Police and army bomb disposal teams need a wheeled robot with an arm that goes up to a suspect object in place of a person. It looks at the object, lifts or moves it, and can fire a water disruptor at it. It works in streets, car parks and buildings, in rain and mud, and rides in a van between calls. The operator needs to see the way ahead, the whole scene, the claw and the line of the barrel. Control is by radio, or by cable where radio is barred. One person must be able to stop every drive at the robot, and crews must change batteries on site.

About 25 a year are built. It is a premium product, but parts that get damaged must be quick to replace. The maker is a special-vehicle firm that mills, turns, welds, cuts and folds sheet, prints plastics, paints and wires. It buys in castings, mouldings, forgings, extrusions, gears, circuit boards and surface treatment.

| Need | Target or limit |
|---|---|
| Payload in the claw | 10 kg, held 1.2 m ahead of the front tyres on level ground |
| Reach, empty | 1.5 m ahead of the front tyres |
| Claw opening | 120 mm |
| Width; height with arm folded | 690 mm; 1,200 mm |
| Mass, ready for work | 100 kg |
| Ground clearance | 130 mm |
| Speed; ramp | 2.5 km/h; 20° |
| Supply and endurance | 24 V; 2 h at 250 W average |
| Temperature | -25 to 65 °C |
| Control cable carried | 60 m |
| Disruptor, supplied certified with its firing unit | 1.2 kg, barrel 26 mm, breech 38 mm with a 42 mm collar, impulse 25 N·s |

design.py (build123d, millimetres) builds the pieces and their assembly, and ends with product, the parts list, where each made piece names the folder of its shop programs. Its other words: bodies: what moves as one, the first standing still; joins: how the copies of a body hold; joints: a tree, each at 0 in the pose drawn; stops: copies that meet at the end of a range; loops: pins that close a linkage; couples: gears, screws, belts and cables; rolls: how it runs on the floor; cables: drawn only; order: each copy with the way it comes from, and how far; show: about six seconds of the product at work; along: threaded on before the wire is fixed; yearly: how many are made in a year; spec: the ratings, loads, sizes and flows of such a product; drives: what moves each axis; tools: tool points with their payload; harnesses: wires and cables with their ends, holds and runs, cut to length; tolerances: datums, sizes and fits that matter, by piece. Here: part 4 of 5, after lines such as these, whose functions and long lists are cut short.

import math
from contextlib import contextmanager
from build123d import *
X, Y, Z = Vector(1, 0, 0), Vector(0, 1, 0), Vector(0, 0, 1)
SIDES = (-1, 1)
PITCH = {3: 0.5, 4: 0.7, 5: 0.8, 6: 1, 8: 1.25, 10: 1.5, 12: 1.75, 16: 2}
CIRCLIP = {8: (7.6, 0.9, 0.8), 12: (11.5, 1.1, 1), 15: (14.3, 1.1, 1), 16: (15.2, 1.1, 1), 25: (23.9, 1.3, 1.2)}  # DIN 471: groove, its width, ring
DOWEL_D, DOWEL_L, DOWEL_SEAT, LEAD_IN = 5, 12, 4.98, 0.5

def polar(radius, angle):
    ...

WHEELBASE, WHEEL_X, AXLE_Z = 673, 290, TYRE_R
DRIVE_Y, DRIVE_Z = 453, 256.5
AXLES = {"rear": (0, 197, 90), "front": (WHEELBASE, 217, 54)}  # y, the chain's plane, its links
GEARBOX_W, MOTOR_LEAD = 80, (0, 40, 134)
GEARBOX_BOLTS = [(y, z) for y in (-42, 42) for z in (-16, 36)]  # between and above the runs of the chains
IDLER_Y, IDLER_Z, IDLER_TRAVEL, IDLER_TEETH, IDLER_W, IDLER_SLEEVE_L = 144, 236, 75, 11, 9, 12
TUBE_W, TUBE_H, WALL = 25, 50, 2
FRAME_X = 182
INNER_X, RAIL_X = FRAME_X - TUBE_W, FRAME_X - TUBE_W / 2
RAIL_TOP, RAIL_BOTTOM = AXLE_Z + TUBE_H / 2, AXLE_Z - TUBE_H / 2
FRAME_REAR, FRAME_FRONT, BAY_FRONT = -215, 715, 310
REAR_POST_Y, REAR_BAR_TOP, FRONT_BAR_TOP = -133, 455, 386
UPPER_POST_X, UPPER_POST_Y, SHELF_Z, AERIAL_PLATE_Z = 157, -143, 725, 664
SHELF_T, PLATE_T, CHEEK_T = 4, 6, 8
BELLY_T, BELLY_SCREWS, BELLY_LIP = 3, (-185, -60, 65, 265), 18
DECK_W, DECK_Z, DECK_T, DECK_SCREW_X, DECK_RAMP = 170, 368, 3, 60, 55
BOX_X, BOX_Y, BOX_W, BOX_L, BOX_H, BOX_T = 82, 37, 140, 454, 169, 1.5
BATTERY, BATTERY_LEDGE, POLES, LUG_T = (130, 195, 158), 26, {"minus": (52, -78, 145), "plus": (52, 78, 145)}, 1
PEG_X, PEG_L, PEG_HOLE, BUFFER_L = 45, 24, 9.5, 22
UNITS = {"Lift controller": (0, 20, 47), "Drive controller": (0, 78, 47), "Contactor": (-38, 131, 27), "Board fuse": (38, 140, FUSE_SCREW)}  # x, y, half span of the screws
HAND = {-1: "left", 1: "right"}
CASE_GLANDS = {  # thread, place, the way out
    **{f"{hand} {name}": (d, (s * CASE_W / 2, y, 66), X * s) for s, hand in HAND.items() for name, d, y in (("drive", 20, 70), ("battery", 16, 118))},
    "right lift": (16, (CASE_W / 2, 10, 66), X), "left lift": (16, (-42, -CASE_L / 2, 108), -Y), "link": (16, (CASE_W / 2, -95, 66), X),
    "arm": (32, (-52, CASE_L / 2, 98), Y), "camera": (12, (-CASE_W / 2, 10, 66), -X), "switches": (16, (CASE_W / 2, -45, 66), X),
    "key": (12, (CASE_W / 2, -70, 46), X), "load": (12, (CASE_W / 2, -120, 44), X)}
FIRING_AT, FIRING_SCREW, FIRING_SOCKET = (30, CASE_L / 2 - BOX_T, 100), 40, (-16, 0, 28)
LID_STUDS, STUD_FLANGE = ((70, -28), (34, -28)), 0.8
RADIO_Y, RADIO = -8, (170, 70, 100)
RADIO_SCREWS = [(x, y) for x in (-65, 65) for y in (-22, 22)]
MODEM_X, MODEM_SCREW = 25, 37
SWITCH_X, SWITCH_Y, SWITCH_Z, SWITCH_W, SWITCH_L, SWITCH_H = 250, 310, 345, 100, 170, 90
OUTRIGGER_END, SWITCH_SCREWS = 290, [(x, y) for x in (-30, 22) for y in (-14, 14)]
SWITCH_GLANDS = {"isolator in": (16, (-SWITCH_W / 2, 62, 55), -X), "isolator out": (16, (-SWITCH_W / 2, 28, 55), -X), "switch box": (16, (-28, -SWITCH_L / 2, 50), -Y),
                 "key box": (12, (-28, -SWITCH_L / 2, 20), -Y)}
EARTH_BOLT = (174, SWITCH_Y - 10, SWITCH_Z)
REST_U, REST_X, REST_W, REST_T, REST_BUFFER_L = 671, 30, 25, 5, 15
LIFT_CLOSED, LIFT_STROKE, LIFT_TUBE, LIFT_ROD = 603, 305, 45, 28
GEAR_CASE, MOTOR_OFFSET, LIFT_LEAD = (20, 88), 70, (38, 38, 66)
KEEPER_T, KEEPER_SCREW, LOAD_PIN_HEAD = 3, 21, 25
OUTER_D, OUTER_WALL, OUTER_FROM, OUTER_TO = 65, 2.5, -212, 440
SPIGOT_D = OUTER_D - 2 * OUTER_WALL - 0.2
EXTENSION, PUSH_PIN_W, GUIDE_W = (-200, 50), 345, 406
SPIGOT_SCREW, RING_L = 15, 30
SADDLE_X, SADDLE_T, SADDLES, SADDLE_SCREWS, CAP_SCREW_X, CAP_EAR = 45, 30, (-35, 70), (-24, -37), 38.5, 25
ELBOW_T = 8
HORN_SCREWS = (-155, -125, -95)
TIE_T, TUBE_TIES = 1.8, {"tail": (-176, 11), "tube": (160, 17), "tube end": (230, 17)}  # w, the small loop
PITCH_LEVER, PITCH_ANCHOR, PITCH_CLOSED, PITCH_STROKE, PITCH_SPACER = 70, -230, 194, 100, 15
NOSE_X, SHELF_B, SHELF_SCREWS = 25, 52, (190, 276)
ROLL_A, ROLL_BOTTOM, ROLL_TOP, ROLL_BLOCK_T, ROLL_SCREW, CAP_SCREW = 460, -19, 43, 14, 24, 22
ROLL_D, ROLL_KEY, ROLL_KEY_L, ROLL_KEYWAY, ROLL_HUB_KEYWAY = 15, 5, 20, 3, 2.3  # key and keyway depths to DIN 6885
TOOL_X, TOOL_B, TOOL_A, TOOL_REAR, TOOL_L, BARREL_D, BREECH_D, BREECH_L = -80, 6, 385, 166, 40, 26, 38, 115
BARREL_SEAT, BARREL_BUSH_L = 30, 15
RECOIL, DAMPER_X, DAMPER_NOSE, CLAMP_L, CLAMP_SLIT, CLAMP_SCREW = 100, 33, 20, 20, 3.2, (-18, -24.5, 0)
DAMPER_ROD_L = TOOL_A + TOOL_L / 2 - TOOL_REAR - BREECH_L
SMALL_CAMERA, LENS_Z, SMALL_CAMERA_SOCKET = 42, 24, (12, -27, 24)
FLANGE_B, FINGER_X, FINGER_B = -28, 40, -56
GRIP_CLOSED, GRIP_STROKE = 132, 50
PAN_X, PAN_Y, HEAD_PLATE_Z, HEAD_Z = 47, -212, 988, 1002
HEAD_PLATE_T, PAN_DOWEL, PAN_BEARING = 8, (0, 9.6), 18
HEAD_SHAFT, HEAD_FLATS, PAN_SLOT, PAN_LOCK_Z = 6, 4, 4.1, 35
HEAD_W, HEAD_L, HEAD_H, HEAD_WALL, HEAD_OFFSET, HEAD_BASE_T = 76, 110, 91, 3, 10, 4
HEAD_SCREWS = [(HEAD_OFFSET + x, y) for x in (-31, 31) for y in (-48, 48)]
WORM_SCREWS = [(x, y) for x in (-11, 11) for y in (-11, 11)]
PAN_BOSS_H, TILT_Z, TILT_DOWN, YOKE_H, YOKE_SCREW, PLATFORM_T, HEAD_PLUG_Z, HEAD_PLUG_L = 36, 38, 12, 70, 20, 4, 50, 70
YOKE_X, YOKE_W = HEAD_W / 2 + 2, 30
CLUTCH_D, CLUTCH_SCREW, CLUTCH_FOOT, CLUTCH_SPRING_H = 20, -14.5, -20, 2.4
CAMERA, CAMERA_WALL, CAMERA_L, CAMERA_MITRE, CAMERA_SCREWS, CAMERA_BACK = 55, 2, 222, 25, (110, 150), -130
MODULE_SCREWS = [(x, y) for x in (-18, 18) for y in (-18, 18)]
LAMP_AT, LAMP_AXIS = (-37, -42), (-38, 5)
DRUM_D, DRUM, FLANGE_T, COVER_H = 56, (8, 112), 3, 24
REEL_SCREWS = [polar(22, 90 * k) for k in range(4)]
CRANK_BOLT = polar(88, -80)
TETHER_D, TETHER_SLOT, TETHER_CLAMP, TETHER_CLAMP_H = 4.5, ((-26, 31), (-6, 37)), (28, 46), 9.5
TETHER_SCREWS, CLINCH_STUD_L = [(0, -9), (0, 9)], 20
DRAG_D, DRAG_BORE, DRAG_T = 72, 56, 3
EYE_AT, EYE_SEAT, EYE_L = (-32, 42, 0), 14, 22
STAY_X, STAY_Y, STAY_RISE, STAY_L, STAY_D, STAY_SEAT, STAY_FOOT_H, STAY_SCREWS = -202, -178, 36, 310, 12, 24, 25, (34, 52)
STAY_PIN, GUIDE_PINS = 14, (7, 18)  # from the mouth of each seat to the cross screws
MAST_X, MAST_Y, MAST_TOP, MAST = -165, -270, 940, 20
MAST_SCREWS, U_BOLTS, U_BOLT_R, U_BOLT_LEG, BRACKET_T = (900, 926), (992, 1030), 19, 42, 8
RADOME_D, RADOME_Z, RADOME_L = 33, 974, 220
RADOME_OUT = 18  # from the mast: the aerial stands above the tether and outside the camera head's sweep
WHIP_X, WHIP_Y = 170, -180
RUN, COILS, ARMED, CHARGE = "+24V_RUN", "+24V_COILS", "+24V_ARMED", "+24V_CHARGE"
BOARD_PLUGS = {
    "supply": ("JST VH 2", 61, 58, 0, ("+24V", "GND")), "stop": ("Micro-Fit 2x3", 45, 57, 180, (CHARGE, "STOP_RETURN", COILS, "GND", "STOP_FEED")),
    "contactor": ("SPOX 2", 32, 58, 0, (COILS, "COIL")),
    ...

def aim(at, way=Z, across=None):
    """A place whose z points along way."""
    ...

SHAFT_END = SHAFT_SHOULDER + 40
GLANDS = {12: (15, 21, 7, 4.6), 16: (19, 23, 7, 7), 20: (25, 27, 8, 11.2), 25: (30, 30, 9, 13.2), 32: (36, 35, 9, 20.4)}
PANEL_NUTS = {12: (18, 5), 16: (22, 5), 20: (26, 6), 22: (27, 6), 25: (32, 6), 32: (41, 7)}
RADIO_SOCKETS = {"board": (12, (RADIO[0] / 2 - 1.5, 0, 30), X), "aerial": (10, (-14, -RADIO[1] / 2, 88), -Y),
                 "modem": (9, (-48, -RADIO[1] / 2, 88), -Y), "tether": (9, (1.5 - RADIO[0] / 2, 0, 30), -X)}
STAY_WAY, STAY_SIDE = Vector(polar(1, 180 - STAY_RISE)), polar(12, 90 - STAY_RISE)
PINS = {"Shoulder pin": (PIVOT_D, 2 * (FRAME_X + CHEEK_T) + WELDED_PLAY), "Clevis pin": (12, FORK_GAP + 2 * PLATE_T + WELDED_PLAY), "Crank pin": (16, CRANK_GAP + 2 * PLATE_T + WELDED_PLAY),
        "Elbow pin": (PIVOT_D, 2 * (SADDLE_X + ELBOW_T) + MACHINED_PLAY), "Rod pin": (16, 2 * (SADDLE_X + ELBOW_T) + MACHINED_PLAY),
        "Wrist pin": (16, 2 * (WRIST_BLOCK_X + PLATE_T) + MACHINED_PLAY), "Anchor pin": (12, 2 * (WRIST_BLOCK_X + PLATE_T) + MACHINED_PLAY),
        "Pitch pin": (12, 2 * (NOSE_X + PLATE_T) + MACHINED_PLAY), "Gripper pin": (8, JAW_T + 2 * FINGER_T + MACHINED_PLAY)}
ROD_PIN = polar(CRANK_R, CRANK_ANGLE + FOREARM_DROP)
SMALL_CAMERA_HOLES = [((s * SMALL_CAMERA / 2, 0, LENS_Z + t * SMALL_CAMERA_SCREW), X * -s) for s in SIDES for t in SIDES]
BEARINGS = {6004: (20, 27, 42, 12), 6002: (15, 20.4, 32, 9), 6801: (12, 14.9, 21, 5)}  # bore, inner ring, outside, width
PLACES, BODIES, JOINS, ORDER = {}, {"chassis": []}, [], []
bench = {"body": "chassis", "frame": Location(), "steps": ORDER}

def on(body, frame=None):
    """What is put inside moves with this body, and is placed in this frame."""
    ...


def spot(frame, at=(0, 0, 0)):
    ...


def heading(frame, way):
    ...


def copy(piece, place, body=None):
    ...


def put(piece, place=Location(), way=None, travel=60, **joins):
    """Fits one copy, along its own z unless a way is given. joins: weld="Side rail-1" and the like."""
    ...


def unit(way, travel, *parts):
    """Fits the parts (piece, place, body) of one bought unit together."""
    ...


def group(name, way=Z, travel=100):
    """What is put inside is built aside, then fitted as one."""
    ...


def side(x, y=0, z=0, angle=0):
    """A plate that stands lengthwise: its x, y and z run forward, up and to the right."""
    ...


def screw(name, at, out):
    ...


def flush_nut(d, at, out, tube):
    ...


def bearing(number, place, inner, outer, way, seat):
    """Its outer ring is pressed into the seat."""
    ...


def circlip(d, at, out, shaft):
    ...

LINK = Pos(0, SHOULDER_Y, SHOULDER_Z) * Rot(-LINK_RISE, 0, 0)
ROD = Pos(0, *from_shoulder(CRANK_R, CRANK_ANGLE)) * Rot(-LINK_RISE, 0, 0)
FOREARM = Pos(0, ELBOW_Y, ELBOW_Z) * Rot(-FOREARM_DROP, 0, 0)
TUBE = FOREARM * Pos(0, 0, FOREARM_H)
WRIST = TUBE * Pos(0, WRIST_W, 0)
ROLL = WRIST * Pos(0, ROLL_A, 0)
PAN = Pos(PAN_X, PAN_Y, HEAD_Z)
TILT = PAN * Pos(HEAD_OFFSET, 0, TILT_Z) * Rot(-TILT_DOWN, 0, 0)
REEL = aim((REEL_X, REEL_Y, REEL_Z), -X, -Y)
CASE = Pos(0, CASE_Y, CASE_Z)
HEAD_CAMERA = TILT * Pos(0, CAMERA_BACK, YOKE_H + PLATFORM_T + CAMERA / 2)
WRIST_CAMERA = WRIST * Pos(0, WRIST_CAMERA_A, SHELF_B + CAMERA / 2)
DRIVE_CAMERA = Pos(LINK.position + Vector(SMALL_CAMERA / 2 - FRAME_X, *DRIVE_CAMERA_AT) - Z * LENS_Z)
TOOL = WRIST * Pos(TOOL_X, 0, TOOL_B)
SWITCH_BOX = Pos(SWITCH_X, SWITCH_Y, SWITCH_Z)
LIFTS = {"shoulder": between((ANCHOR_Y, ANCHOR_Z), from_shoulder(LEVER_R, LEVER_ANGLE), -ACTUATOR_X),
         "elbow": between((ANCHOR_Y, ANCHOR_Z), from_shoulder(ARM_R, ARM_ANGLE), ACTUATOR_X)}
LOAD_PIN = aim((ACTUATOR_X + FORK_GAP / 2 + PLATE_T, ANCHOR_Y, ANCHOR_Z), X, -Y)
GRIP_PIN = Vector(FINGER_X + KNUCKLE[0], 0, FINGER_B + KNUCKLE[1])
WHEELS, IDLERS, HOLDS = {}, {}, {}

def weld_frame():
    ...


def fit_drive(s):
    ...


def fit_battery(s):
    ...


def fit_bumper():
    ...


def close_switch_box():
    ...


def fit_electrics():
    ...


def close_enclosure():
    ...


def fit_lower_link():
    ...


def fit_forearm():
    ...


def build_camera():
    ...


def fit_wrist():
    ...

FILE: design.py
def fit_head():
    with on("forearm"):
        put("Head plate", Pos(PAN_X, PAN_Y, HEAD_PLATE_Z))
        for y in HORN_SCREWS:
            screw("Button screw M4x16", (SADDLE_X + ELBOW_T / 2, y, HEAD_PLATE_Z + HEAD_PLATE_T), Z)
    face, wall = HEAD_BASE_T + PAN_BOSS_H, HEAD_OFFSET + HEAD_W / 2
    with on("pan", PAN):
        with group("pan-tilt head"):
            put("Pan boss", Pos(0, 0, HEAD_BASE_T))
            bearing(6801, Pos(0, 0, HEAD_BASE_T), "forearm", "pan", -Z, "Pan boss-1")
            with on("forearm"):
                put("Pan spacer", Pos(0, 0, HEAD_BASE_T + 5))
            bearing(6801, Pos(0, 0, HEAD_BASE_T + PAN_BEARING), "forearm", "pan", Z, "Pan boss-1")
            put("Head base", way=-Z)
            with on("forearm"):
                put("Pan post", way=-Z)
                put("Pan dowel", aim((*PAN_DOWEL, -1), -Z), press="Pan post-1")
                circlip(12, (0, 0, HEAD_BASE_T + PAN_BEARING + 5.05), Z, "Pan post-1")
            down = aim((0, 0, face), -Z, -Y)
            unit(Z, 30, ("Head motor", down), ("Head motor shaft", down, "forearm"))
            with on("forearm"):
                put("Set screw M3x4", aim((HEAD_FLATS / 2 + 4, 0, PAN_LOCK_Z), X), travel=20)
            for at in WORM_SCREWS:
                screw("Cap screw M3x45", at, -Z)
            with group("head housing"):
                housing = put("Head housing", Pos(HEAD_OFFSET, 0, 0))  # bedded on its base in soft sealant
                put("Tilt bush", aim((wall - HEAD_W + 8, 0, TILT_Z), -X), glue=housing)
                put("Head socket", aim((HEAD_OFFSET, -HEAD_L / 2, HEAD_PLUG_Z), -Y, X))
                put("Panel nut M16", aim((HEAD_OFFSET, HEAD_WALL - HEAD_L / 2, HEAD_PLUG_Z), Y), travel=10)
                right = aim((wall - HEAD_WALL, 0, TILT_Z), X, -Y)
                unit([X * -20, -Z * 70], 0, ("Head motor", right), ("Head motor shaft", right * Rot(0, 0, -TILT_DOWN), "tilt"))
                for y, z in WORM_SCREWS:
                    screw("Countersunk screw M3x8", (wall, y, TILT_Z + z), X)
            for at in HEAD_SCREWS:
                put("Housing screw", aim(at, -Z))
        with on("forearm"):
            put("Lock nut M8", aim((0, 0, HEAD_PLATE_Z - HEAD_Z), -Z), travel=15)
    with on("tilt", TILT):
        put("Tilt pin", aim((16 - YOKE_X - PLATE_T, 0, 0), -X))
        put("Yoke arm", side(-YOKE_X - PLATE_T), -X, 20)
        screw("Set screw M3x10", (-YOKE_X - PLATE_T / 2, 0, -13), -Z)
        with on("tilt", TILT * side(YOKE_X)):
            clutch, eye_at = put("Tilt hub", travel=20), Vector(-YOKE_W / 2, CLUTCH_SCREW, PLATE_T / 2)
            screw("Set screw M3x6", (0, -HEAD_FLATS / 2 - 6, PLATE_T / 2), -Y)
            put("Driven yoke arm", travel=20, clamp=clutch)
            put("Clutch spring", aim(eye_at, -X))
            screw("Cap screw M3x25", eye_at - X * CLUTCH_SPRING_H, -X)
        with group("head camera"):
            with on("tilt", HEAD_CAMERA):
                build_camera()
            put("Camera platform", Pos(0, 0, YOKE_H), -Z)
            for y in CAMERA_SCREWS:
                screw("Button screw M4x12", (0, CAMERA_BACK + y, YOKE_H), -Z)
        for s in SIDES:
            for y in (-YOKE_SCREW, YOKE_SCREW):
                screw("Button screw M3x10", (s * (YOKE_X + PLATE_T / 2), y, YOKE_H + PLATFORM_T), Z)
        foot = Pos(*LAMP_AT, YOKE_H + PLATFORM_T)
        unit(Z, 70, ("Spot lamp", foot), ("Spot lamp back", foot))
        screw("Button screw M5x10", (*LAMP_AT, YOKE_H), -Z)
    with on("pan"):
        put("Head plug", PLACES["Head socket"][0], travel=15)
    for body, frame in (("wrist", WRIST_CAMERA), ("tilt", HEAD_CAMERA)):
        with on(body, frame):
            put("Camera plug", aim((0, -6, 0), -Y), travel=15)


def fit_reel():
    outer = DRUM[1] + FLANGE_T
    with on("chassis", REEL):
        put("Drag cushion", travel=130, glue="Reel stand-1")
        put("Drag washer", Pos(0, 0, DRUM[0] - FLANGE_T - DRAG_T + 0.1), travel=130, glue="Drag cushion-1")
        with on("reel"), group("reel", Z, 130):
            put("Reel drum")
            bearing(6002, Pos(0, 0, DRUM[0]), "chassis", "reel", -Z, "Reel drum-1")
            bearing(6002, Pos(0, 0, DRUM[1] - 9), "chassis", "reel", Z, "Reel drum-1")
            put("Reel flange", Pos(0, 0, DRUM[0] - FLANGE_T), -Z)
            for at in REEL_SCREWS:
                screw("Button screw M5x10", (*at, DRUM[0] - FLANGE_T), -Z)
        circlip(15, (0, 0, DRUM[1] + 0.05), Z, "Reel spindle-1")
        ring = Pos(0, 0, DRUM[1] + 4)
        _, core = unit(Z, 20, ("Slip ring body", ring, "reel"), ("Slip ring core", ring))
        JOINS.append([core, "Reel spindle-1", "glue"])
        with on("reel"):
            bench["steps"].append({"put": [copy("Tether", Location())], "in_place": "wound"})
            with group("outer reel flange", Z, 60):
                flange = put("Reel flange", Pos(0, 0, DRUM[1]))
                for at in TETHER_SCREWS:  # their heads lie flush on the tether's side
                    put("Clinch stud", Pos(Vector(*TETHER_CLAMP, DRUM[1]) + at), -Z, 25, press=flange)
            put("Tether clamp", Pos(*TETHER_CLAMP, outer))
            for at in TETHER_SCREWS:
                put("Lock nut M4", Pos(Vector(*TETHER_CLAMP, outer + TETHER_CLAMP_H) + at), travel=15)
            cover = put("Reel cover", Pos(0, 0, outer))
            for at in REEL_SCREWS:
                put("Cover sleeve", Pos(*at, outer), travel=30)
                put("Washer M5", Pos(*at, outer + COVER_H))
                screw("Cap screw M5x35", (*at, outer + COVER_H + 1), Z)
            put("Crank insert", Pos(*CRANK_BOLT, outer + COVER_H), press=cover)
            put("Washer M6", Pos(*CRANK_BOLT, outer + COVER_H))
            screw("Hex bolt M6x10", (*CRANK_BOLT, outer + COVER_H + 1.6), Z)


def fit_aerials_and_stay():
    mouth = side(STAY_X, STAY_Y, SHELF_Z + SHELF_T + STAY_FOOT_H)
    with on("chassis", mouth):
        put("Stay foot", way=-X)
        for y in STAY_SCREWS:
            screw("Hex bolt M6x50", (y, STAY_SIDE[1], 0), Y)
            put("Lock nut M6", aim((y, -STAY_FOOT_H - SHELF_T, 0), -Y), travel=15)
        put("Stay", aim((0, 0, 0), STAY_WAY, Z))
        put("Tether guide", Pos(STAY_WAY * STAY_L), STAY_WAY)
        put("Tether eye", aim(STAY_WAY * STAY_L + EYE_AT, -X), glue="Tether guide-1")
        for along, face in ((-STAY_PIN, 12.5), *[(STAY_L + at, 10) for at in GUIDE_PINS]):
            screw("Button screw M5x14", STAY_WAY * along - Z * face, -Z)
    face = MAST_Y - MAST / 2
    put("Aerial bracket", aim((MAST_X, face, 0), -Y, X))
    for z in MAST_SCREWS:
        screw("Button screw M5x16", (MAST_X, face - BRACKET_T, z), -Y)
    x, middle = MAST_X - RADOME_OUT, face + RADOME_D / 2
    JOINS.append([*unit(Z, 100, ("Video aerial", Pos(x, middle, RADOME_Z) * Rot(0, 0, -60)), ("Video aerial cap", Pos(x, middle, RADOME_Z + RADOME_L))), "glue"])
    for z in U_BOLTS:
        put("U bolt", Pos(x, middle, z), Y, 65, clamp="Video aerial-1")
        for s in SIDES:
            put("Wing nut", aim((x + s * U_BOLT_R, face - BRACKET_T, z), -Y, X + Z * s), travel=25)
    put("Whip aerial", Pos(WHIP_X, WHIP_Y, AERIAL_PLATE_Z + 3) * Rot(0, 0, 90))  # raked outward, clear of the camera head
    put("Thin nut M10", aim((WHIP_X, WHIP_Y, AERIAL_PLATE_Z), -Z), travel=15)


def build_robot():
    with group("frame"):
        weld_frame()
    for k, s in enumerate(SIDES, 1):
        put("Frame plug", aim((OUTRIGGER_END if s > 0 else INNER_X, SWITCH_Y, SWITCH_Z - TUBE_W / 2), X * s, Z), press="Outrigger-1")
        put("Frame plug", aim((s * RAIL_X, FRAME_FRONT, AXLE_Z), Y, X), press=f"Side rail-{k}")
        put("Frame plug", aim((s * FRAME_X, REAR_POST_Y, REAR_BAR_TOP - TUBE_W / 2), X * s, Z), press="Rear crossbar-1")
        for y in BELLY_SCREWS:
            flush_nut(5, (s * RAIL_X, y, RAIL_BOTTOM), -Z, f"Side rail-{k}")
        flush_nut(5, (s * DECK_SCREW_X, BAY_FRONT, AXLE_Z), Y, "Middle tube-1")
        flush_nut(5, (s * BOX_X, BAY_FRONT - TUBE_W, AXLE_Z), -Y, "Middle tube-1")
        put("Box buffer", aim((s * BOX_X, BAY_FRONT - TUBE_W, AXLE_Z), -Y))  # it keeps the battery box against the bumper
        flush_nut(5, (s * DECK_SCREW_X, REAR_POST_Y + TUBE_H / 2, REAR_BAR_TOP - TUBE_W / 2), Y, "Rear crossbar-1")
        flush_nut(4, (MODEM_X + s * MODEM_SCREW, REAR_POST_Y, REAR_BAR_TOP), Z, "Rear crossbar-1")
    for z in MAST_SCREWS:
        flush_nut(5, (MAST_X, MAST_Y - MAST / 2, z), -Y, "Aerial mast-1")
    put("Belly plate", Pos(0, 0, RAIL_BOTTOM - BELLY_T), -Z)
    for s in SIDES:
        for y in BELLY_SCREWS:
            screw("Button screw M5x14", (s * RAIL_X, y, RAIL_BOTTOM - BELLY_T), -Z)
    fit_electrics()
    for s in SIDES:
        fit_drive(s)
    fit_lower_link()
    fit_forearm()
    fit_wrist()
    fit_head()
    fit_aerials_and_stay()
    fit_reel()
    close_enclosure()
    close_switch_box()
    for s in SIDES:
        fit_battery(s)
    fit_bumper()


build_robot()


# Materials, finishes and bought parts

S355, ALUMINIUM, SHEET, STAINLESS = "structural steel S355", "aluminium 6061-T6", "aluminium 5052-H32", "stainless steel 304"
BLACK, ANODISED, PALE = "black paint", "#232427 anodised", "#d9d6cb paint"
PIECES = {}


def made(material, finish, *names):
    for name in names:
        PIECES[name] = {"folder": name.lower().replace(" ", "_"), "material": material, "finish": finish}


def bought(sold_as, *parts):
    """parts: name, material, finish, grams, and its threads."""
    for name, material, finish, grams, *threads in parts:
        PIECES[name] = {"bought": sold_as, "material": material, "finish": finish, "grams": grams, **({"threads": threads} if threads else {})}


def thread(d, start, way, length, male=False, pitch=None):
    return {"male": male, "d": d, "pitch": pitch or PITCH[d], "from": list(Vector(start)), "to": list(Vector(start) + way * length)}


made(S355, BLACK, "Side rail", "Cross tube", "Bumper", "Middle tube", "Rear post", "Front post", "Rear crossbar", "Front crossbar", "Reel post", "Aerial post", "Aerial mast",
     "Tow eye", "Motor plate", "Idler tab", "Aerial plate", "Reel shelf", "Reel stand", "Cable rail", "Rail end", "Bumper lug", "Box divider", "Outrigger post", "Outrigger", "Rest plate")
made(S355, BLACK, "Wheel spindle", "Reel spindle", "Shoulder cheek", "Actuator lug", "Link bar", "Link doubler", "Link cross member", "Link beam", "Lever hub", "Short hub",
     "Elbow hub", "Shoulder lever", "Bellcrank tube", "Bellcrank arm", "Rod arm", "Left finger", "Right finger")
made(SHEET, BLACK, "Belly plate", "Deck", "Battery box", "Battery box side", "Battery lid", "Lid loop", "Battery stop", "Enclosure", "Left enclosure side", "Right enclosure side",
     "Enclosure lid", "Reel flange", "Switch box", "Switch box back", "Switch panel", "Switch box lid")
made(SHEET, "grey paint", "Camera visor")
made(ALUMINIUM, ANODISED, "Front hub", "Rear hub", "Elbow rod", "Rod spacer", "Crank spacer", "Pitch spacer", "Roll spacer", "Pan spacer",
     "Left elbow plate", "Right elbow plate", "Elbow saddle", "Elbow cap", "Outer tube",
     "Inner tube", "Guide collar", "Wrist block", "Wrist fork", "Nose plate", "Camera shelf", "Roll block", "Tool mount", "Sight post", "Palm", "Jaw", "Camera tube",
     "Camera back", "Head plate", "Pan boss", "Reel drum", "Stay foot", "Tether guide", "Tool bar", "Jaw cheek")
made(ALUMINIUM, "#9aa3ad anodised", "Recoil clamp")
made("aluminium 7075-T6", PALE, "Driven yoke arm")
made(ALUMINIUM, PALE, "Head base", "Yoke arm", "Camera platform")
made("hardened shaft steel", "chrome", *PINS)
made("stainless steel 303", "stainless steel", "Pan post", "Axle washer", "Tilt hub")
made(STAINLESS, "stainless steel", "Bearing spacer")
made("alloy steel 42CrMo4", "zinc steel", "Roll spindle", "Stay")
made(ALUMINIUM, "aluminium", "Aerial bracket")
made("acetal (POM)", "black plastic", "Guide ring", "Guide bush")
made("phosphor bronze", "bronze", "Guide key")
made("rubber", "black rubber", "Jaw pad")
made("PA12", "black plastic", "Reel cover", "Slip ring cap", "Tether eye")
made("PA12", "#d9d6cb plastic", "Head housing")
made("acrylic", "clear", "Camera window")
made("foam", "dark grey foam", "Battery pad", "Battery gasket", "Enclosure gasket", "Switch box gasket", "Drag cushion")
made("felt", "grey felt", "Drag washer")
made("FR4", "green", "Control board")

bought("wheel 4.00-8 with tractor tread and inner tube, steel rim, 4 holes on 100", ("Tyre", "rubber", "#2e2e30 rubber", 1900), ("Rim", "steel", "white paint", 850),
       ("Tyre valve", "rubber", "black rubber", 8))
# 1.11 N m at 3000 rpm x 36 x 0.9 = 36 N m: 360 N a side and 3.1 km/h. A turn on the spot at a friction of 0.8 takes 345 N a side, or 375 with the payload, of 540 at peak
bought("bevel-helical gear motor 24 V 350 W, 18 A, 36:1, 83 rpm, 36 N m, with spring-applied brake 2 N m, 5 V quadrature encoder of 100 lines and suppression capacitors",
       ("Drive gearbox", "aluminium", "#4c5860 paint", 1700, *[thread(8, (s * GEARBOX_W / 2, y, z), X * -s, 16) for s in SIDES for y, z in GEARBOX_BOLTS]),
       ("Drive motor", "steel", BLACK, 2240), ("Drive shaft", "steel", "steel", 450, thread(8, (0, 0, SHAFT_END - 0.5), -Z, 19.5)))
bought("sprocket 08B-1, 12 teeth, bore 20, keyway 6", ("Drive sprocket", "steel C45", "blackened steel", 100))
bought("plate sprocket 08B-1, 24 teeth, bore 50, 4 holes", ("Wheel sprocket", "steel C45", "blackened steel", 270))
bought(f"idler sprocket 08B-1, {IDLER_TEETH} teeth, on a sealed ball bearing, bore 10", ("Idler sprocket", "steel C45", "blackened steel", 70), ("Idler inner ring", "bearing steel 100Cr6", "steel", 9))
for axle, (_, _, links) in AXLES.items():
    bought(f"roller chain 08B-1, simplex, {links} pitches", (f"{axle.title()} chain", "steel", "dark grey steel", round(8.7 * links)))
bought("parallel key DIN6885 A 6 x 6 x 32", ("Drive key", "steel C45", "steel", 9))
bought(f"parallel key DIN6885 A {ROLL_KEY} x {ROLL_KEY} x {ROLL_KEY_L}", ("Roll key", "steel C45", "steel", 3.7))
bought(f"electric linear actuator 24 V, 3400 N, 20 mm/s, 10 A, stroke {LIFT_STROKE}, self-locking, IP65, with limit switches, potentiometer and suppression",
       ("Lift actuator", "steel and aluminium", "gloss black paint", 3600), ("Lift actuator rod", "stainless steel", "stainless steel", 800), ("Actuator band", "stainless steel", "stainless steel", 20))
bought("load measuring pin 12 mm, 5 kN either way, safe to 15 kN, 5 V, output 0.5 to 4.5 V, IP67, with keeper plate and lead", ("Load pin", "stainless steel", "stainless steel", 85))
bought("electric linear actuator 24 V, 1000 N, 20 mm/s, 3 A, stroke 250, tube mount, self-locking, static load 4.5 kN, IP65, with limit switches, potentiometer and suppression",
       ("Extension actuator", "steel and aluminium", BLACK, 2700, *[thread(5, Y * (GEAR_CASE[1] + SPIGOT_SCREW) + way * SPIGOT_D / 2, -way, 10) for way in (X, -X, -Z)]),
       ("Extension rod", "stainless steel", "stainless steel", 380))
bought(f"electric linear actuator 24 V, 2200 N, 7 mm/s, 2.5 A, stroke {PITCH_STROKE}, flat motor, self-locking, IP65, with limit switches, potentiometer and suppression",
       ("Pitch actuator", "aluminium", BLACK, 700), ("Pitch motor cover", "aluminium", "#55585c paint", 60), ("Pitch rod", "stainless steel", "stainless steel", 165))
bought(f"electric linear actuator 24 V, 750 N, 12 mm/s, 1.5 A, stroke {GRIP_STROKE}, self-locking, IP65, with sealed solder header, limit switches, potentiometer and suppression",
       ("Grip actuator", "aluminium", BLACK, 240), ("Grip rod", "stainless steel", "stainless steel", 70))
bought("right-angle gear motor 24 V 20 W, 8 rpm, 12 N m, hollow shaft 15, self-locking, with absolute angle sensor on the output (5 V, 0.5 to 4.5 V a turn), and suppression",
       ("Roll gearmotor", "aluminium and steel", "grey paint", 720, *[thread(5, (s * NOSE_X, -ROLL_SCREW, 0), X * -s, 10) for s in SIDES]), ("Roll output", "steel", "steel", 80))
bought("worm gear motor 24 V 3 rpm, 2 N m, 43 x 32, shaft 6 mm, with potentiometer and suppression",
       ("Head motor", "zinc alloy", "zinc alloy", 150, *[thread(3, at, -Z, 8) for at in WORM_SCREWS]), ("Head motor shaft", "steel", "steel", 8))
bought("capsule slip ring 12.5 mm with anti-rotation tab, 6 ways, 2 A", ("Slip ring body", "plastic", "black plastic", 6), ("Slip ring core", "plastic", "black plastic", 2))
bought("sealed lead-acid battery 12 V 33 Ah, AGM, 195 x 130 x 158, M6 insert terminals", ("Battery", "ABS", "dark grey plastic", 10000, *[thread(6, at, -Z, 10) for at in POLES.values()]))
bought("two-channel PWM motor controller 24 V, 2 x 32 A, closed speed loops on two quadrature inputs, two-way serial, current limit set to 27 A, slow 20 A fuse in each output", ("Drive controller", "aluminium", "aluminium", 130))
bought("two-channel PWM motor controller 24 V, 2 x 12 A, two-way serial with current read-back, 10 A fuse in each output", ("Lift controller", "aluminium", "aluminium", 110))
bought("contactor 24 V coil, 80 A", ("Contactor", "plastic", "black plastic", 140))
bought("sealed, ignition-protected fuse holder with fuse 50 A", ("Battery fuse", "plastic", "black plastic", 40))
bought("fuse holder with screw terminals and fuse 10 A", ("Board fuse", "plastic", "black plastic", 30))
bought("emergency stop button 22 mm, 40 mm head, twist release, 2 NC with positive opening, 3 A DC-13", ("Stop button", "plastic", "red plastic", 28, thread(22, (0, 0, 0), -Z, 13, True, 1.5)),
       ("Stop contacts", "plastic", "grey plastic", 17))
bought("battery isolator switch 100 A, 22 mm", ("Isolator", "plastic", "black plastic", 80, thread(22, (0, 0, -BOX_T), Z, 13.5, True, 1.5)))
bought("key switch 22 mm, IP65, 1 NO, 10 A, key free only when off", ("Arming switch", "plastic", "black plastic", 35, thread(22, (0, 0, 0), -Z, 12, True, 1.5)))
bought("charging socket 22 mm, 2 poles, 10 A, polarised, IP67, with cap", ("Charging socket", "plastic", "black plastic", 20, thread(22, (0, 0, 0), -Z, 12, True, 1.5)))
bought("firing unit 24 V with its own RS-485 code receiver, certified with the disruptor and the console's firing key; isolated output shorted until armed, its screen bonded to the case",
       ("Firing unit", "aluminium", "aluminium", 95))

bought("video transmitter and tether line driver 12 V 8 W, IP65", ("Radio unit", "aluminium", BLACK, 800, *[thread(5, at, Z, 9) for at in RADIO_SCREWS]))
bought("radio modem 433 MHz 12 V 1 W, IP65, with lead", ("Radio modem", "aluminium", "#3a3e44 paint", 110))
bought(f"video aerial 2.4 GHz in a glass-fibre tube {RADOME_L} long, with lead", ("Video aerial", "plastic", "#dcdde0 plastic", 153), ("Video aerial cap", "plastic", "black plastic", 20))
bought("whip aerial 433 MHz, M10 stud, with lead", ("Whip aerial", "spring steel", "black plastic", 70, thread(10, (0, 0, 0), -Z, 14, True)))
bought("tether cable 4.5 mm, two twisted pairs, aramid braid, 70 m", ("Tether", "polyurethane", "#8b8d90 plastic", 1400))
bought("two-screw strain relief cable clamp for 4.5 mm cable", ("Tether clamp", "aluminium", "aluminium", 9))
bought("zoom camera module 12 V 4 W", ("Zoom camera", "aluminium", BLACK, 260, thread(16, (0, 0, 0), -Y, 6, True, 1), *[thread(3, (x, 10, z), Y, 8) for x, z in MODULE_SCREWS]))
bought("circular plug M16, 4 pins", ("Camera plug", "aluminium", "#6d6c4e paint", 25, thread(16, (0, 0, -5), Z, 5, pitch=1)))
bought("square sealing flange 27 x 27 for an M16 socket", ("Socket flange", "aluminium", BLACK, 1))
bought("small camera 12 V 1 W, IP67, M6 in the foot, two M4 in each side",
       ("Small camera", "aluminium", BLACK, 90, thread(6, (0, 0, 0), Z, 12), *[thread(4, at, way, 9) for at, way in SMALL_CAMERA_HOLES]))
bought("LED spot lamp 12 V 5 W, IP65", ("Spot lamp", "aluminium", "#5a3550 paint", 100, thread(5, (0, 0, 0), Z, 9)), ("Spot lamp back", "plastic", "black plastic", 25))
bought("water disruptor, certified accessory", ("Disruptor", "titanium", "#9aa3ad paint", 1200))
bought(f"hydraulic recoil damper, pulling, stroke {RECOIL}, 300 J, 3 kN at most, with return spring 60 N",
       ("Recoil damper", "aluminium and steel", BLACK, 150, thread(16, (0, 0, 0), -Z, DAMPER_NOSE, True)),
       ("Recoil damper rod", "stainless steel", "stainless steel", 150, thread(8, (0, 0, -DAMPER_ROD_L - CLAMP_L + 4), -Z, 16, True)))
bought(f"wrapped bush {BARREL_D} x {BARREL_SEAT} x {BARREL_BUSH_L}, PTFE lined", ("Barrel bush", "phosphor bronze", "bronze", 21))
for name, length, grams in (("Box buffer", BUFFER_L, 12), ("Rest buffer", REST_BUFFER_L, 10)):
    bought(f"rubber buffer 20 x {length} with M5 stud", (name, "rubber", "black rubber", grams, thread(5, (0, 0, 0), -Z, 8, True)))
bought("sealing grommet for a 12 mm bore and 4.5 mm cable, IP67", ("Cable grommet", "rubber", "black rubber", 2))
bought("ribbed round tube plug for a bore of 40", ("Inner tube plug", "LDPE", "black plastic", 7))
bought(f"spacer sleeve 8 x 5.3 x {PEG_L}, stainless", ("Peg sleeve", "stainless steel", "stainless steel", 5))
bought("circular panel socket M16, 8 pins, IP67", ("Head socket", "aluminium", "#3c3c40 paint", 14, thread(16, (0, 0, 0), -Z, 8, True, 1.5), thread(18, (0, 0, 3), Z, 9, True, 1)))
bought("circular plug M18, 8 pins, IP67, with long backshell", ("Head plug", "aluminium", "#5c5c60 paint", 35, thread(18, (0, 0, 4), Z, 8, pitch=1)))
for d, (_, _, tail, _) in GLANDS.items():
    bought(f"cable gland M{d} x 1.5, IP68" + ", multi-hole seal" * (d >= 25), (f"Gland M{d}", "PA6", "black plastic", d * d / 32, thread(d, (0, 0, 0), -Z, tail, True, 1.5)))
for d, (_, height) in PANEL_NUTS.items():
    bought(f"panel nut M{d} x 1.5", (f"Panel nut M{d}", "PA6", "black plastic", d / 8, thread(d, (0, 0, 0), Z, height, pitch=1.5)))
bought("rod end M16 x 2 with male stud, ball bore 16", ("Rod end", "steel", "zinc steel", 132, thread(16, (26, 0, 0), X, 40, True)), ("Rod end ball", "bearing steel 100Cr6", "steel", 50))
bought("flanged sintered bush 25 x 32 x 20, flange 39 x 3.5", ("Pivot bush", "sintered bronze", "bronze", 50))
bought("flanged sintered bush 16 x 22 x 16, flange 28 x 3", ("Wrist bush", "sintered bronze", "bronze", 17))
bought(f"four disc springs 8 x 3.2 x 0.5, stainless, free height 2.8, 250 N at {CLUTCH_SPRING_H}", ("Clutch spring", "stainless spring steel 301", "stainless steel", 0.7))
bought("solid bronze bush 6 x 10 x 8", ("Tilt bush", "phosphor bronze", "bronze", 3))
for d, (floor, width, t) in CIRCLIP.items():
    bought(f"shaft circlip DIN 471 {d} x {t}, groove {floor} x {width}", (f"Circlip {d}", "stainless spring steel 301", "stainless steel", round(d * d / 300, 1)))
    PIECES[f"Circlip {d}"]["flexible"] = True
bought("self-adhesive cable tie mount 19 x 19", ("Tie mount", "PA6", "black plastic", 1))
for _, bundle in TUBE_TIES.values():
    bought(f"double-loop cable tie clip 7.6 wide, for a tube of {OUTER_D} and a bundle of {bundle}", (f"Tube tie {bundle}", "PA6", "black plastic", 5))
bought("weld stud ISO 13918 PT M4 x 6, AlMg3", ("Weld stud", "aluminium", "aluminium", 0.3, thread(4, (0, 0, STUD_FLANGE), Z, 5.2, True)))
bought("screw-in breather vent M5", ("Vent plug", "stainless steel", "stainless steel", 1.7, thread(5, (0, 0, 0), -Z, 5, True)))
for name, size in (("Frame plug", "25 x 50"), ("Bar plug", "20 x 50"), ("Beam plug", "50 x 50")):
    bought(f"ribbed tube plug {size}", (name, "LDPE", "black plastic", 6))
bought("rubber buffer mount 15 x 15 M4, two tapped holes", ("Rubber mount", "rubber", "black rubber", 7, thread(4, (0, 0, 0), Z, 4), thread(4, (0, 0, 15), -Z, 4)))
bought("U-bolt pipe clamp M5 for 33 mm tube", ("U bolt", "stainless steel", "stainless steel", 22, *[thread(5, (s * U_BOLT_R, -U_BOLT_LEG, 0), Y, 30, True) for s in SIDES]))
bought("rivet nut M8, steel", ("Rivet nut", "steel", "zinc steel", 6, thread(8, (0, 0, 1.5), -Z, 15.5)))
for d in (4, 5):
    bought(f"rivet nut M{d}, flush head, steel", (f"Flush nut M{d}", "steel", "zinc steel", 0.3 * d, thread(d, (0, 0, 0), -Z, 2 * d)))
bought(f"spacer sleeve 8 x 5.3 x {COVER_H}, aluminium", ("Cover sleeve", "aluminium", "aluminium", 1.8))
bought(f"spacer sleeve 16 x 10.2 x {IDLER_SLEEVE_L}, stainless", ("Idler sleeve", "stainless steel", "stainless steel", 11))
bought("large washer ISO7093 M8", ("Large washer", "steel", "zinc steel", 6))
PIECES.update({f"{ring} ring {number}": {"bought": f"sealed deep-groove ball bearing {number}-2RS", "material": "bearing steel 100Cr6", "finish": "steel"}
               for number in BEARINGS for ring in ("Inner", "Outer")})
PIECES.update({"Wheel nut": {"bought": "DIN1587 M10"}, "Wing nut": {"bought": "DIN315 M5"}, "Standoff": {"bought": "STANDOFF M3x10"},
               "Push pin": {"bought": "ISO2338 10x50"}, "Tilt pin": {"bought": "ISO2338 6x16"}, "Pan dowel": {"bought": "ISO2338 3x10"},
               "Dowel": {"bought": f"ISO2338 {DOWEL_D}x{DOWEL_L}"}, "Terminal bolt M6x10": {"bought": "ISO4017 M6x10"}, "Terminal bolt M5x10": {"bought": "ISO4017 M5x10"},
               "Housing screw": {"bought": "TAPPING 2.9x13"}, "Crank insert": {"bought": "INSERT M6x10"}, "Clinch stud": {"bought": f"STUD M4x{CLINCH_STUD_L}", "finish": "zinc steel"}})
STANDARDS = {"Cap screw": "ISO4762", "Button screw": "ISO7380", "Countersunk screw": "ISO10642", "Set screw": "ISO4026", "Hex bolt": "ISO4017", "Lock nut": "ISO10511",
             "Thin nut": "ISO4035", "Cap nut": "DIN1587", "Clinch nut": "CLINCH", "Washer": "ISO7089"}
for name in PLACES.keys() - PIECES.keys():
    kind, _, size = name.rpartition(" ")
    PIECES[name] = {"bought": f"{STANDARDS[kind]} {size}" + " with thread lock" * ("x" in size), "finish": "zinc steel"}


# Axes

def joint(name, parent, body, frame, at=(0, 0, 0), axis=X, kind="hinge", **more):
    return {"name": name, "type": kind, "on": parent, "moves": body, "at": spot(frame, at), "axis": heading(frame, axis), **more}


def actuator_joints(name, parent, frame, **more):
    return [joint(f"{name} actuator swing", parent, f"{name} actuator", frame), joint(f"{name} stroke", f"{name} actuator", f"{name} actuator rod", frame, axis=Y, kind="slide", **more)]


def closing_pin(a, b, frame, at=(0, 0, 0), axis=X):
    return {"between": [a, b], "at": spot(frame, at), "axis": heading(frame, axis)}


WORLD = Location()
JOINTS = [
    *[joint(f"{hand} drive", "chassis", f"{hand} drive", WORLD, (s * INNER_X, DRIVE_Y, DRIVE_Z)) for s, hand in HAND.items()],
    *[joint(name, "chassis", name, WORLD, wheel["centre"].position) for name, wheel in (WHEELS | IDLERS).items()],
    joint("shoulder", "chassis", "link", LINK, axis=-X, range=[0, 105]),
    # The elbow's range shifts with the shoulder: the controller keeps the sum of the two between -3 and 130. At -5 the forearm lands on its buffers,
    # and the rod stays clear of the link up to 136
    joint("elbow", "chassis", "bellcrank", LINK, range=[-45, 45], after={"shoulder": 50}),
    joint("elbow pivot", "link", "forearm", FOREARM),
    joint("rod swing", "bellcrank", "elbow rod", ROD),
    joint("extension", "forearm", "slide", TUBE, (0, GUIDE_W, 0), Y, "slide", range=list(EXTENSION)),
    joint("wrist pitch", "slide", "wrist", WRIST, range=[-30, 60]),
    joint("recoil", "wrist", "disruptor", TOOL, (0, TOOL_A, 0), -Y, "slide", range=[0, RECOIL], holds_by="load"),  # the shot drives it back, the damper's spring home
    joint("wrist roll", "wrist", "gripper", ROLL, axis=Z),
    joint("grip", "gripper", "left finger", ROLL, (-FINGER_X, 0, FINGER_B), Y, range=[-3, 28]),
    joint("right finger", "gripper", "right finger", ROLL, (FINGER_X, 0, FINGER_B), Y),
    joint("camera pan", "forearm", "pan", PAN, axis=Z, range=[-120, 120]),  # as far as its cable loops follow
    joint("camera tilt", "pan", "tilt", TILT, range=[-50, 38]),  # from the head plate to the head's plug
    joint("reel", "chassis", "reel", REEL, axis=Z, holds_by=["Drag washer-1", "Reel flange-1"]),
    *actuator_joints("shoulder", "chassis", LIFTS["shoulder"][0]),
    *actuator_joints("elbow", "chassis", LIFTS["elbow"][0]),
    *actuator_joints("pitch", "slide", WRIST * Pos(0, PITCH_ANCHOR, -PITCH_LEVER)),
    *actuator_joints("grip", "right finger", ROLL * Pos(GRIP_PIN) * Rot(0, 0, 90)),
]
LOOPS = [
    closing_pin("shoulder actuator rod", "link", LIFTS["shoulder"][1]),
    closing_pin("elbow actuator rod", "bellcrank", LIFTS["elbow"][1]),
    closing_pin("elbow rod", "forearm", FOREARM, (0, *ROD_PIN)),
    closing_pin("pitch actuator rod", "wrist", WRIST, (0, 0, -PITCH_LEVER)),
    closing_pin("grip actuator rod", "left finger", ROLL, (-GRIP_PIN.X, 0, GRIP_PIN.Z), Y),
]
# Actuators are rated where their lever is shortest. Only the wheel motors have brakes; the other drives hold by a self-locking screw or worm
DRIVES = [
    *[{"joint": f"{hand} drive", "by": [f"Drive gearbox-{k}", f"Drive shaft-{k}"], "rated": 36, "peak": 54, "speed": 500, "brake": True} for k, hand in enumerate(HAND.values(), 1)],
    {"joint": "shoulder", "by": ["Lift actuator-1", "Lift actuator rod-1"], "rated": 270, "peak": 325, "speed": 7, "brake": True},
    {"joint": "elbow", "by": ["Lift actuator-2", "Lift actuator rod-2"], "rated": 380, "peak": 455, "speed": 7, "brake": True},
    {"joint": "extension", "by": ["Extension actuator-1", "Extension rod-1"], "rated": 1000, "peak": 1150, "speed": 20, "brake": True},
    {"joint": "wrist pitch", "by": ["Pitch actuator-1", "Pitch rod-1"], "rated": 92, "peak": 110, "speed": 6, "brake": True},
    {"joint": "wrist roll", "by": ["Roll gearmotor-1", "Roll output-1"], "rated": 12, "peak": 18, "speed": 48, "brake": True},
    {"joint": "grip", "by": ["Grip actuator-1", "Grip rod-1"], "rated": 43, "peak": 52, "speed": 7, "brake": True},
    {"joint": "camera pan", "by": ["Head motor-1", "Head motor shaft-1"], "rated": 2, "peak": 3, "speed": 18, "brake": True},
    {"joint": "camera tilt", "by": ["Head motor-2", "Head motor shaft-2"], "rated": 2, "peak": 2.5, "speed": 10, "brake": True},  # its peak is the clutch's
]


# Wiring
#   +24V         two 12 V 33 Ah blocks in series, each with a 50 A fuse in its box and a plug; the isolator lies in the minus lead. All wire
#                that only these fuses guard is AWG8 silicone (68 A). A 10 A fuse feeds the control board and the charging socket, whose
#                minus lies ahead of the isolator, so the robot is charged switched off (5 A)
#   +24V_CHARGE  that socket's plus, behind a 6.3 A fuse on the board
#   +24V_COILS   through a 2 A fuse and the stop button's first contact: the coils of the contactor (0.15 A), the run relay and both brakes (0.4 A each).
#                They all return through its second contact, so either one alone cuts every drive. The controller reads both, and does not start
#                again while they disagree
#   +24V_DRIVE   behind the contactor: the drive controller (2 x 18 A, 27 A peak; 20 A fuses, 4 mm2), which holds each side's speed by its encoder,
#                and the lift controller (2 x 10 A, 12 A peak; 10 A fuses, 1.5 mm2); both report speed or current on their serial line. The wheels
#                only creep while the arm is out or moving: a loaded turn then takes 19 A a side at 6 V. So the batteries give 36 + 8 A when
#                driving and 10 + 20 + 8 A when lifting
#   +24V_RUN     behind the 16 A run relay, precharged through 330 ohm: the board's six bridges, limited to 3.5 A (extension), 3 A (pitch),
#                1.9 A (roll), 1.8 A (grip), 0.6 A (pan, tilt); two of the first four run at a time
#   +24V_ARMED   from +24V_RUN through a 0.5 A fuse and the key on the robot, in a cable of its own. The key only permits: it powers nothing
#   +24V_FIRING  from there through both contacts of the arming relay, which the controller closes on the operator's command, and reads back.
#                The firing unit then takes its own arm and fire codes off the link, from the key of the console; the controller holds neither.
#                A screened pair runs up the arm to the breech; the screen joins the disruptor's body to the unit's case, the enclosure and the frame
#   +12V_LINK    converter on the board, 2 A: video transmitter and tether line driver, radio modem
#   +12V_CAM     converter on the board, 2 A: five cameras, each behind its own resettable fuse, which the board's video switch selects
#   +12V_LAMP    converter on the board, 1 A, proof against a short: the lamp
#   +5V          converter on the board, 1 A: the controller and the tilt sensor; it does not leave the board
#   +5V_SENSORS  converter on the board, 1 A, clamped: seven potentiometers, the roll sensor and the load pin, behind a resettable fuse for each socket
# Each drive and lift cable carries its motor with the brake and encoder, or the potentiometer. The arm harness carries all that lies beyond the shoulder;
# the grip and the tether are reached through slip rings. The other screens are crimped in with their cables' ground cores

def end(on_copy, by, frame, at, out, row=None, **more):
    return {"on": on_copy, "by": by, "at": spot(frame, at), "out": heading(frame, out), **({"row": heading(frame, row)} if row else {}), **more}


def plug(name):
    return {"board": "Control board-1", "ref": f"J{list(BOARD_PLUGS).index(name) + 1}", "fitted_in_place": True}


def hold(frame, at, along, **how):
    return {"at": spot(frame, at), "along": heading(frame, along), **how}


def led(frame, *points):
    return [spot(frame, at) for at in points]


def inside(route):
    """Lengths, holds, and points in the enclosure."""
    return [spot(CASE, item) if isinstance(item, tuple) else item for item in route]


def terminal(piece, x, y, z, row=X, **more):
    """A screw terminal on top of a unit in the enclosure."""
    return end(f"{piece}-1", "ferrule", CASE * Pos(*UNITS[piece][:2], BOX_T), (x, y, z), Z, row, **more)


def radio_plug(name, by):
    _, at, out = RADIO_SOCKETS[name]
    return end("Radio unit-1", by, Pos(0, RADIO_Y, DECK_Z + DECK_T), Vector(at) + out * 6, out)


def cable(kind, d, start, to, nets, amps=0.02, loaded=2, first=1):
    """Its first cores carry amps, the others signals; first is the pin at which it begins in the housing at its start."""
    colours = ("brown", "blue", "white", "black", "grey", "pink", "green", "yellow")
    return {"kind": kind, "d": d, "from": start, "to": to, "cores": [[name, str(k + first), str(k + 1), colours[k], amps if k < loaded else 0.02] for k, name in enumerate(nets)]}


def board_cable(kind, d, name, amps, loaded=2):
    return cable(kind, d, f"{name} plug", name, BOARD_PLUGS[name][4], amps, loaded)


def harness(name, ends, runs, holds=None, after="Lift actuator-2", **conductors):
    HARNESSES.append({"name": name, "after": after, "ends": ends, "holds": holds or {}, "runs": runs, **conductors})


def jumper(name, a, b, route, size, amps, **nets):
    """Wires side by side between two ends in the enclosure; nets are given by their colour."""
    harness(name, {"a": a, "b": b}, [["a", *inside(route), "b"]], {tie: HOLDS[tie] for tie in route if tie in HOLDS},
            wires=[[net, f"a.{k}", f"b.{k}", f"{size} {colour}", amps] for k, (colour, net) in enumerate(nets.items(), 1)])


def isolator_stud(s, below=0):
    return end("Isolator-1", "ferrule", PLACES["Isolator"][0], (9 * s, -below, -30), -Z)


HARNESSES, HEAVY, MAIN_AMPS = [], "AWG8 silicone", 44


def wire_supply():
    nets, plugs = {-1: ("+24V", "BATTERY_LINK"), 1: ("BATTERY_LINK", "BATTERY_MINUS")}, {}
    for k, (s, hand) in enumerate(HAND.items(), 1):
        battery, name, seat = f"Battery-{k}", hand.title(), PLACES["Battery"][k - 1]
        poles = {pole: end(battery, "ring M6", seat, POLES[pole], out, Z) for pole, out in (("plus", Y), ("minus", Vector(-0.6, 0.8)))}
        fuse = {t: end(f"Battery fuse-{k}", "ferrule", PLACES["Battery fuse"][k - 1], (14 * t, 0, 20), Z, X) for t in SIDES}
        pair = {t: {"by": "SB50", "at": [s * 32, 368, 368], "out": [0, 0, t], "row": [1, 0, 0], "fitted_in_place": True, "mates": other}
                for t, other in zip(SIDES, (f"Supply.{hand}", f"{name} battery.plug"))}
        plugs[hand] = pair[1]
        harness(f"{name} fuse link", {"pole": poles["plus"], "fuse": fuse[1]}, [["pole", 115, "fuse"]], after=battery, wires=[[f"{hand.upper()}_POLE", "pole.1", "fuse.1", f"{HEAVY} red", MAIN_AMPS]])
        harness(f"{name} battery", {"plus": fuse[-1], "minus": poles["minus"], "plug": pair[-1]},
                [["plus", 275, "gland"], ["minus", 445, *led(seat, (35, -30, 147), (35, 95, 147)), "gland"], {"via": ["gland", 147, "plug"], "cover": "sleeve"}], {"gland": HOLDS[f"{hand} box"]},
                after=battery, wires=[[nets[s][0], "plug.1", "plus.1", f"{HEAVY} red", MAIN_AMPS], [nets[s][1], "plug.2", "minus.1", f"{HEAVY} black", MAIN_AMPS]])
    harness("Supply", {**plugs, "contactor": terminal("Contactor", -10, -9, 36), "isolator": isolator_stud(1)},
            [["left", 135, [0, 372, 448], "right"], ["left", 69, "left tie", 150, [-144, 338, 448], "left gland", 63, "contactor"], ["right", 69, "right tie", 138, "right gland", 75, "isolator"]],
            {"left tie": HOLDS["left supply"], "right tie": HOLDS["right supply"], "left gland": HOLDS["left battery"], "right gland": HOLDS["isolator in"]},
            wires=[["+24V", "left.1", "contactor.1", f"{HEAVY} red", MAIN_AMPS], ["BATTERY_LINK", "left.2", "right.1", f"{HEAVY} blue", MAIN_AMPS],
                   ["BATTERY_MINUS", "right.2", "isolator.1", f"{HEAVY} black", MAIN_AMPS]])
    jumper("Return", isolator_stud(-1), terminal("Drive controller", 13.5, 19, 26), [77, "isolator out", 124, "right battery", 108, (45, 112, 66)], HEAVY, MAIN_AMPS, black="GND")
    jumper("Drive feed", terminal("Contactor", 12, 9, 36), terminal("Drive controller", -13.5, 19, 26), [85, (-20, 118, 66)], HEAVY, 36, red="+24V_DRIVE")
    jumper("Lift feed", *[terminal(f"{unit} controller", 0, 19, 26, pitch=9) for unit in ("Drive", "Lift")], [95, (0, 68, 62)], HEAVY, 20, red="+24V_DRIVE", black="GND")
    jumper("Control fuse feed", terminal("Contactor", -10, 9, 36), terminal("Board fuse", -14, 0, 20), [110, (-10, 147, 64)], HEAVY, 8, red="+24V")
    harness("Board supply", {"board": plug("supply"), "fuse": terminal("Board fuse", 14, 0, 20), "return": terminal("Lift controller", 13.5, 19, 26)},
            [inside(["board", 85, "supply tie", 120, (72, 120, 42), "fuse"]), inside(["board", 110, (36, 8, 58), "return"])], {"supply tie": HOLDS["supply tie"]},
            wires=[["+24V", "board.1", "fuse.1", "AWG16 silicone red", 8], ["GND", "board.2", "return.1", "AWG16 silicone black", 8]])
    jumper("Firing control", plug("firing"), end("Firing unit-1", BOARD_PLUGS["firing"][0], PLACES["Firing unit"][0], (18, 0, 22), Z, X), [200, "firing tie", 100], "AWG24", 0.3,
           **dict(zip(("red", "black", "yellow", "white"), BOARD_PLUGS["firing"][4])))
    jumper("Contactor coil", plug("contactor"), terminal("Contactor", 6, -11, 36, pitch=5), [220, (15, 10, 78), (-25, 90, 76)], "AWG22", 0.15, orange=COILS, violet="COIL")
    for unit, route in (("Drive", [135, (-22, 15, 66)]), ("Lift", [75, (-22, -13, 48)])):
        jumper(f"{unit} signal", plug(f"{unit.lower()} signal"), terminal(f"{unit} controller", 0, -22, 22, pitch=5), route, "AWG24", 0.02, white="MOTOR_SERIAL", yellow="MOTOR_REPLY", black="GND")
    harness("Bonding strap", {"stud": end("Lock nut M4-1", "ring M4", CASE, Vector(FIRING_AT) + Vector(FIRING_SCREW, BOX_T + 2), X, Y),
                              "frame": end("Terminal bolt M5x10-1", "ring M5", WORLD, EARTH_BOLT, -X, Z)},  # both seats are masked from the paint
            [["stud", 200, [108, 344, 455], [115, 320, 375], "frame"]], wires=[["SCREEN", "stud.1", "frame.1", "4 mm2 flex black", 0.02]])


def wire_switch_box():
    ends = {"stop plug": plug("stop"), "stop": hold(SWITCH_BOX, Vector(SWITCH_GLANDS["switch box"][1]) + Y * 14, Y, by="strip"), "stud": isolator_stud(1, 8),
            **{name: end("Stop contacts-1", "ferrule", PLACES["Stop contacts"][0], (5 * s, 0, -47), -Z, Y, pitch=28) for s, name in zip(SIDES, ("first", "second"))},
            "socket": end("Charging socket-1", "solder", PLACES["Charging socket"][0], Z * -24, -Z, X, pitch=8)}
    wires = [(CHARGE, "stop.1", "socket.1", "brown", 5), ("STOP_RETURN", "stop.2", "second.1", "blue", 1), (COILS, "stop.3", "first.1", "white", 1),
             ("GND", "stop.4", "second.2", "black", 1), ("STOP_FEED", "stop.5", "first.2", "grey", 1), ("BATTERY_MINUS", "socket.2", "stud.1", "black", 5)]
    jacket = board_cable("5x0.75 cable", 6.8, "stop", 1, 5)
    jacket["cores"][0][4] = wires[0][4]
    conduit = {name: hold(frame, Vector(at) + out * 26, out) for name, frame, (_, at, out) in (("rear", CASE, CASE_GLANDS["switches"]), ("front", SWITCH_BOX, SWITCH_GLANDS["switch box"]))}
    harness("Switches", ends, [["stop plug", 78, "gland", 19, "rear"], {"via": ["rear", 150, [175, 150, 432], "front"], "cover": "conduit 8"}, ["front", 19, "box gland", 21, "stop", 38, "fan"],
                               ["fan", 70, "first"], ["fan", 65, "second"], ["fan", 75, "socket"], ["fan", 120, "stud"]],
            {"gland": HOLDS["switches"], "box gland": HOLDS["switch box"], "fan": hold(SWITCH_BOX, (-28, -35, 42), Y), **conduit}, cables=[jacket],
            wires=[[net, a, b, f"0.75 mm2 flex {colour}", amps] for net, a, b, colour, amps in wires])
    harness("Arming key", {"key plug": plug("key"), "key": end("Arming switch-1", "solder", PLACES["Arming switch"][0], Z * -24, -Z, X, pitch=8)},
            [["key plug", 64, "gland", 210, [180, 128, 405], "box gland", 105, "key"]], {"gland": HOLDS["key"], "box gland": HOLDS["key box"]}, cables=[board_cable("2x0.22 cable", 4.4, "key", 0.3)])


def motor_cable(name, lead, route, tails, kind, d, controller, s, size, amps, board_plug, encoder=()):
    """A motor's cable is stripped behind its gland: two cores go to the controller, the thin ones to the board, an encoder's to the controller again."""
    _, at, out = CASE_GLANDS[name]
    label = name.upper().replace(" ", "_")
    tail_nets = {"power": (f"{label}_A", f"{label}_B"), "board": BOARD_PLUGS[board_plug][4], "encoder": [f"{label}_{line}" for line in encoder]}
    tail_ends = {"power": terminal(controller, 27 * s, 19, 26, pitch=9), "board": plug(board_plug), **({"encoder": terminal(controller, 36 * s, -3, 24, Y, pitch=5)} if encoder else {})}
    pins = {net: f"{tail}.{k}" for tail, nets in tail_nets.items() for k, net in enumerate(nets, 1)}
    jacket = cable(kind, d, "motor", "strip", pins, amps)
    for core in jacket["cores"][2:]:  # a hybrid cable, named by its power cores
        core[3:] = core[3] + " 0.34 mm2", 0.4 if core[0] in (COILS, "BRAKE") else 0.02
    harness(name.capitalize(), {"motor": lead, "strip": hold(CASE, Vector(at) - out * 14, -out, by="strip"), **tail_ends},
            [["motor", *route, "gland", 21, "strip"], *[["strip", length, tail] for length, tail in zip(tails, tail_ends)]], {"gland": HOLDS[name]}, cables=[jacket],
            wires=[[net, f"strip.{pin}", pins[net], f"{size} flex {colour}" if k < 2 else colour, load] for k, (net, pin, _, colour, load) in enumerate(jacket["cores"])])


def wire_base():
    lift_routes = {-1: ([130, [-52, -35, 520]], (225, 158)), 1: ([380, [200, -45, 505], [190, 20, 462], [168, 165, 450]], (75, 110))}
    for k, ((s, hand), (axis, (case, _))) in enumerate(zip(HAND.items(), LIFTS.items()), 1):
        motor_cable(f"{hand} drive", end(f"Drive motor-{k}", "lead", PLACES["Drive motor"][k - 1], MOTOR_LEAD, Z), [340, [s * 125, 450, 452], [s * 172, 310, 458]],
                    (75, 150 - 10 * s, 65), "8x4 screened cable", 11, "Drive controller", s, "4 mm2", 18, f"{hand} brake", ("5V", "TRACK_A", "TRACK_B", "0V"))
        motor_cable(f"{hand} lift", end(f"Lift actuator-{k}", "lead", case, LIFT_LEAD, X), *lift_routes[s], "5x1.5 robot cable", 6.8, "Lift controller", s, "1.5 mm2", 10, axis)
    harness("Load pin", {"load plug": plug("load"), "load": end("Load pin-1", "lead", LOAD_PIN, Z * LOAD_PIN_HEAD, Z)},
            [["load plug", 54, "gland", 255, [150, 55, 445], [200, -30, 445], "load"]], {"gland": HOLDS["load"]}, after="Load pin-1", cables=[board_cable("3x0.14 screened cable", 4.4, "load", 0.02)])
    harness("Drive camera", {"drive camera plug": plug("drive camera"), "drive camera": end("Small camera-1", "M8 4", DRIVE_CAMERA, SMALL_CAMERA_SOCKET, -Y)},
            [["drive camera plug", 145, "gland", 540, [-160, 235, 420], [-90, 380, 400], [-50, 480, 380], "frame", 125, "drive camera"]],
            {"gland": HOLDS["camera"], "frame": HOLDS["frame"]},
            cables=[board_cable("4x0.14 screened cable", 4.4, "drive camera", 0.1)])
    harness("Link", {"link plug": plug("link"), "link": radio_plug("board", "M12 8")}, [["link plug", 86, "gland", 195, [172, 45, 425], "link"]], {"gland": HOLDS["link"]},
            cables=[board_cable("6x0.25 screened cable", 5.6, "link", 0.8)])
    modem = PLACES["Radio modem"][0]
    harness("Modem", {"modem": end("Radio modem-1", "lead", modem, (-31, -14, 18), -X), "radio": radio_plug("modem", "M8 4")}, [["modem", 95, "radio"]],
            cables=[cable("4x0.14 cable", 4, "modem", "radio", BOARD_PLUGS["link"][4][:4], 0.1)])

def wire_aerials_and_reel():
    last, post = "Crank insert-1", UPPER_POST_Y + TUBE_W / 2 + 2.6
    harness("Whip lead", {"aerial": end("Whip aerial-1", "lead", PLACES["Whip aerial"][0], Z * -14, -Z), "modem": end("Radio modem-1", "SMA", PLACES["Radio modem"][0], (37, -14, 18), X)},
            [["aerial", 245, [168, -178, 570], [138, -166, 502], "modem"]], after=last, cables=[{"kind": "coax", "d": 4, "from": "aerial", "to": "modem", "amps": 0.1}])
    harness("Video lead", {"aerial": end("Video aerial-1", "lead", PLACES["Video aerial"][0], Y * 8, -Z), "radio": radio_plug("aerial", "BNC")},
            [["radio", 515, [-24, -135, 460], [-40, -190, 425], [-105, -178, 388], [-142, -120, 395], [-155, -92, 445], "post", 305, [-114, -175, 722], "mast", 147, "aerial"]],
            {"post": hold(WORLD, (4 - UPPER_POST_X, post, 590), Z, tie="Reel post-1"), "mast": hold(WORLD, (MAST_X, MAST_Y + MAST / 2 + 2.6, 830), Z, tie="Aerial mast-1")},
            after=last, cables=[{"kind": "coax", "d": 5, "from": "radio", "to": "aerial", "amps": 0.1}])
    pairs = ("LINK_A", "LINK_B", "VIDEO_A", "VIDEO_B")
    harness("Reel lead", {"ring": end("Slip ring core-2", "lead", REEL, Z * (DRUM[1] - 2), -Z), "radio": {**radio_plug("tether", "M8 4"), "fitted_in_place": True}},
            [["ring", 485, *led(REEL, Z * -12), [-116, -75, 830], [-118, -95, 725], "post", 245, [-170, -95, 460], [-165, -35, 405], "radio"]],
            {"post": hold(WORLD, (-6 - UPPER_POST_X, post, 550), -Z, tie="Reel post-1")}, after=last, cables=[cable("4x0.14 screened cable", 4, "ring", "radio", pairs)])
    outward, clamp = Vector(polar(1, 45)), Vector(*TETHER_CLAMP, DRUM[1] + FLANGE_T + TETHER_CLAMP_H / 2)
    harness("Tether end", {"ring": end("Slip ring body-2", "lead", REEL, outward * 6.25 + Z * (DRUM[1] + 11), outward), "strip": hold(REEL, clamp + X * 16, X, by="strip", body="reel"),
                           "tether": end("Tether-1", "lead", REEL, (-22, 32, DRUM[1]), Vector(10, 3, 5).normalized())},
            [["tether", 55, "clamp", 16, "strip", 75, *led(REEL, (50, 32, DRUM[1] + 11)), "ring"]], {"clamp": hold(REEL, clamp, X, by="Tether clamp-1")}, after="Tether clamp-1",
            cables=[cable("4x0.14 cable", TETHER_D, "tether", "strip", pairs)], wires=[[net, f"ring.{k}", f"strip.{k}", "AWG28 PTFE white", 0.02] for k, net in enumerate(pairs, 1)])
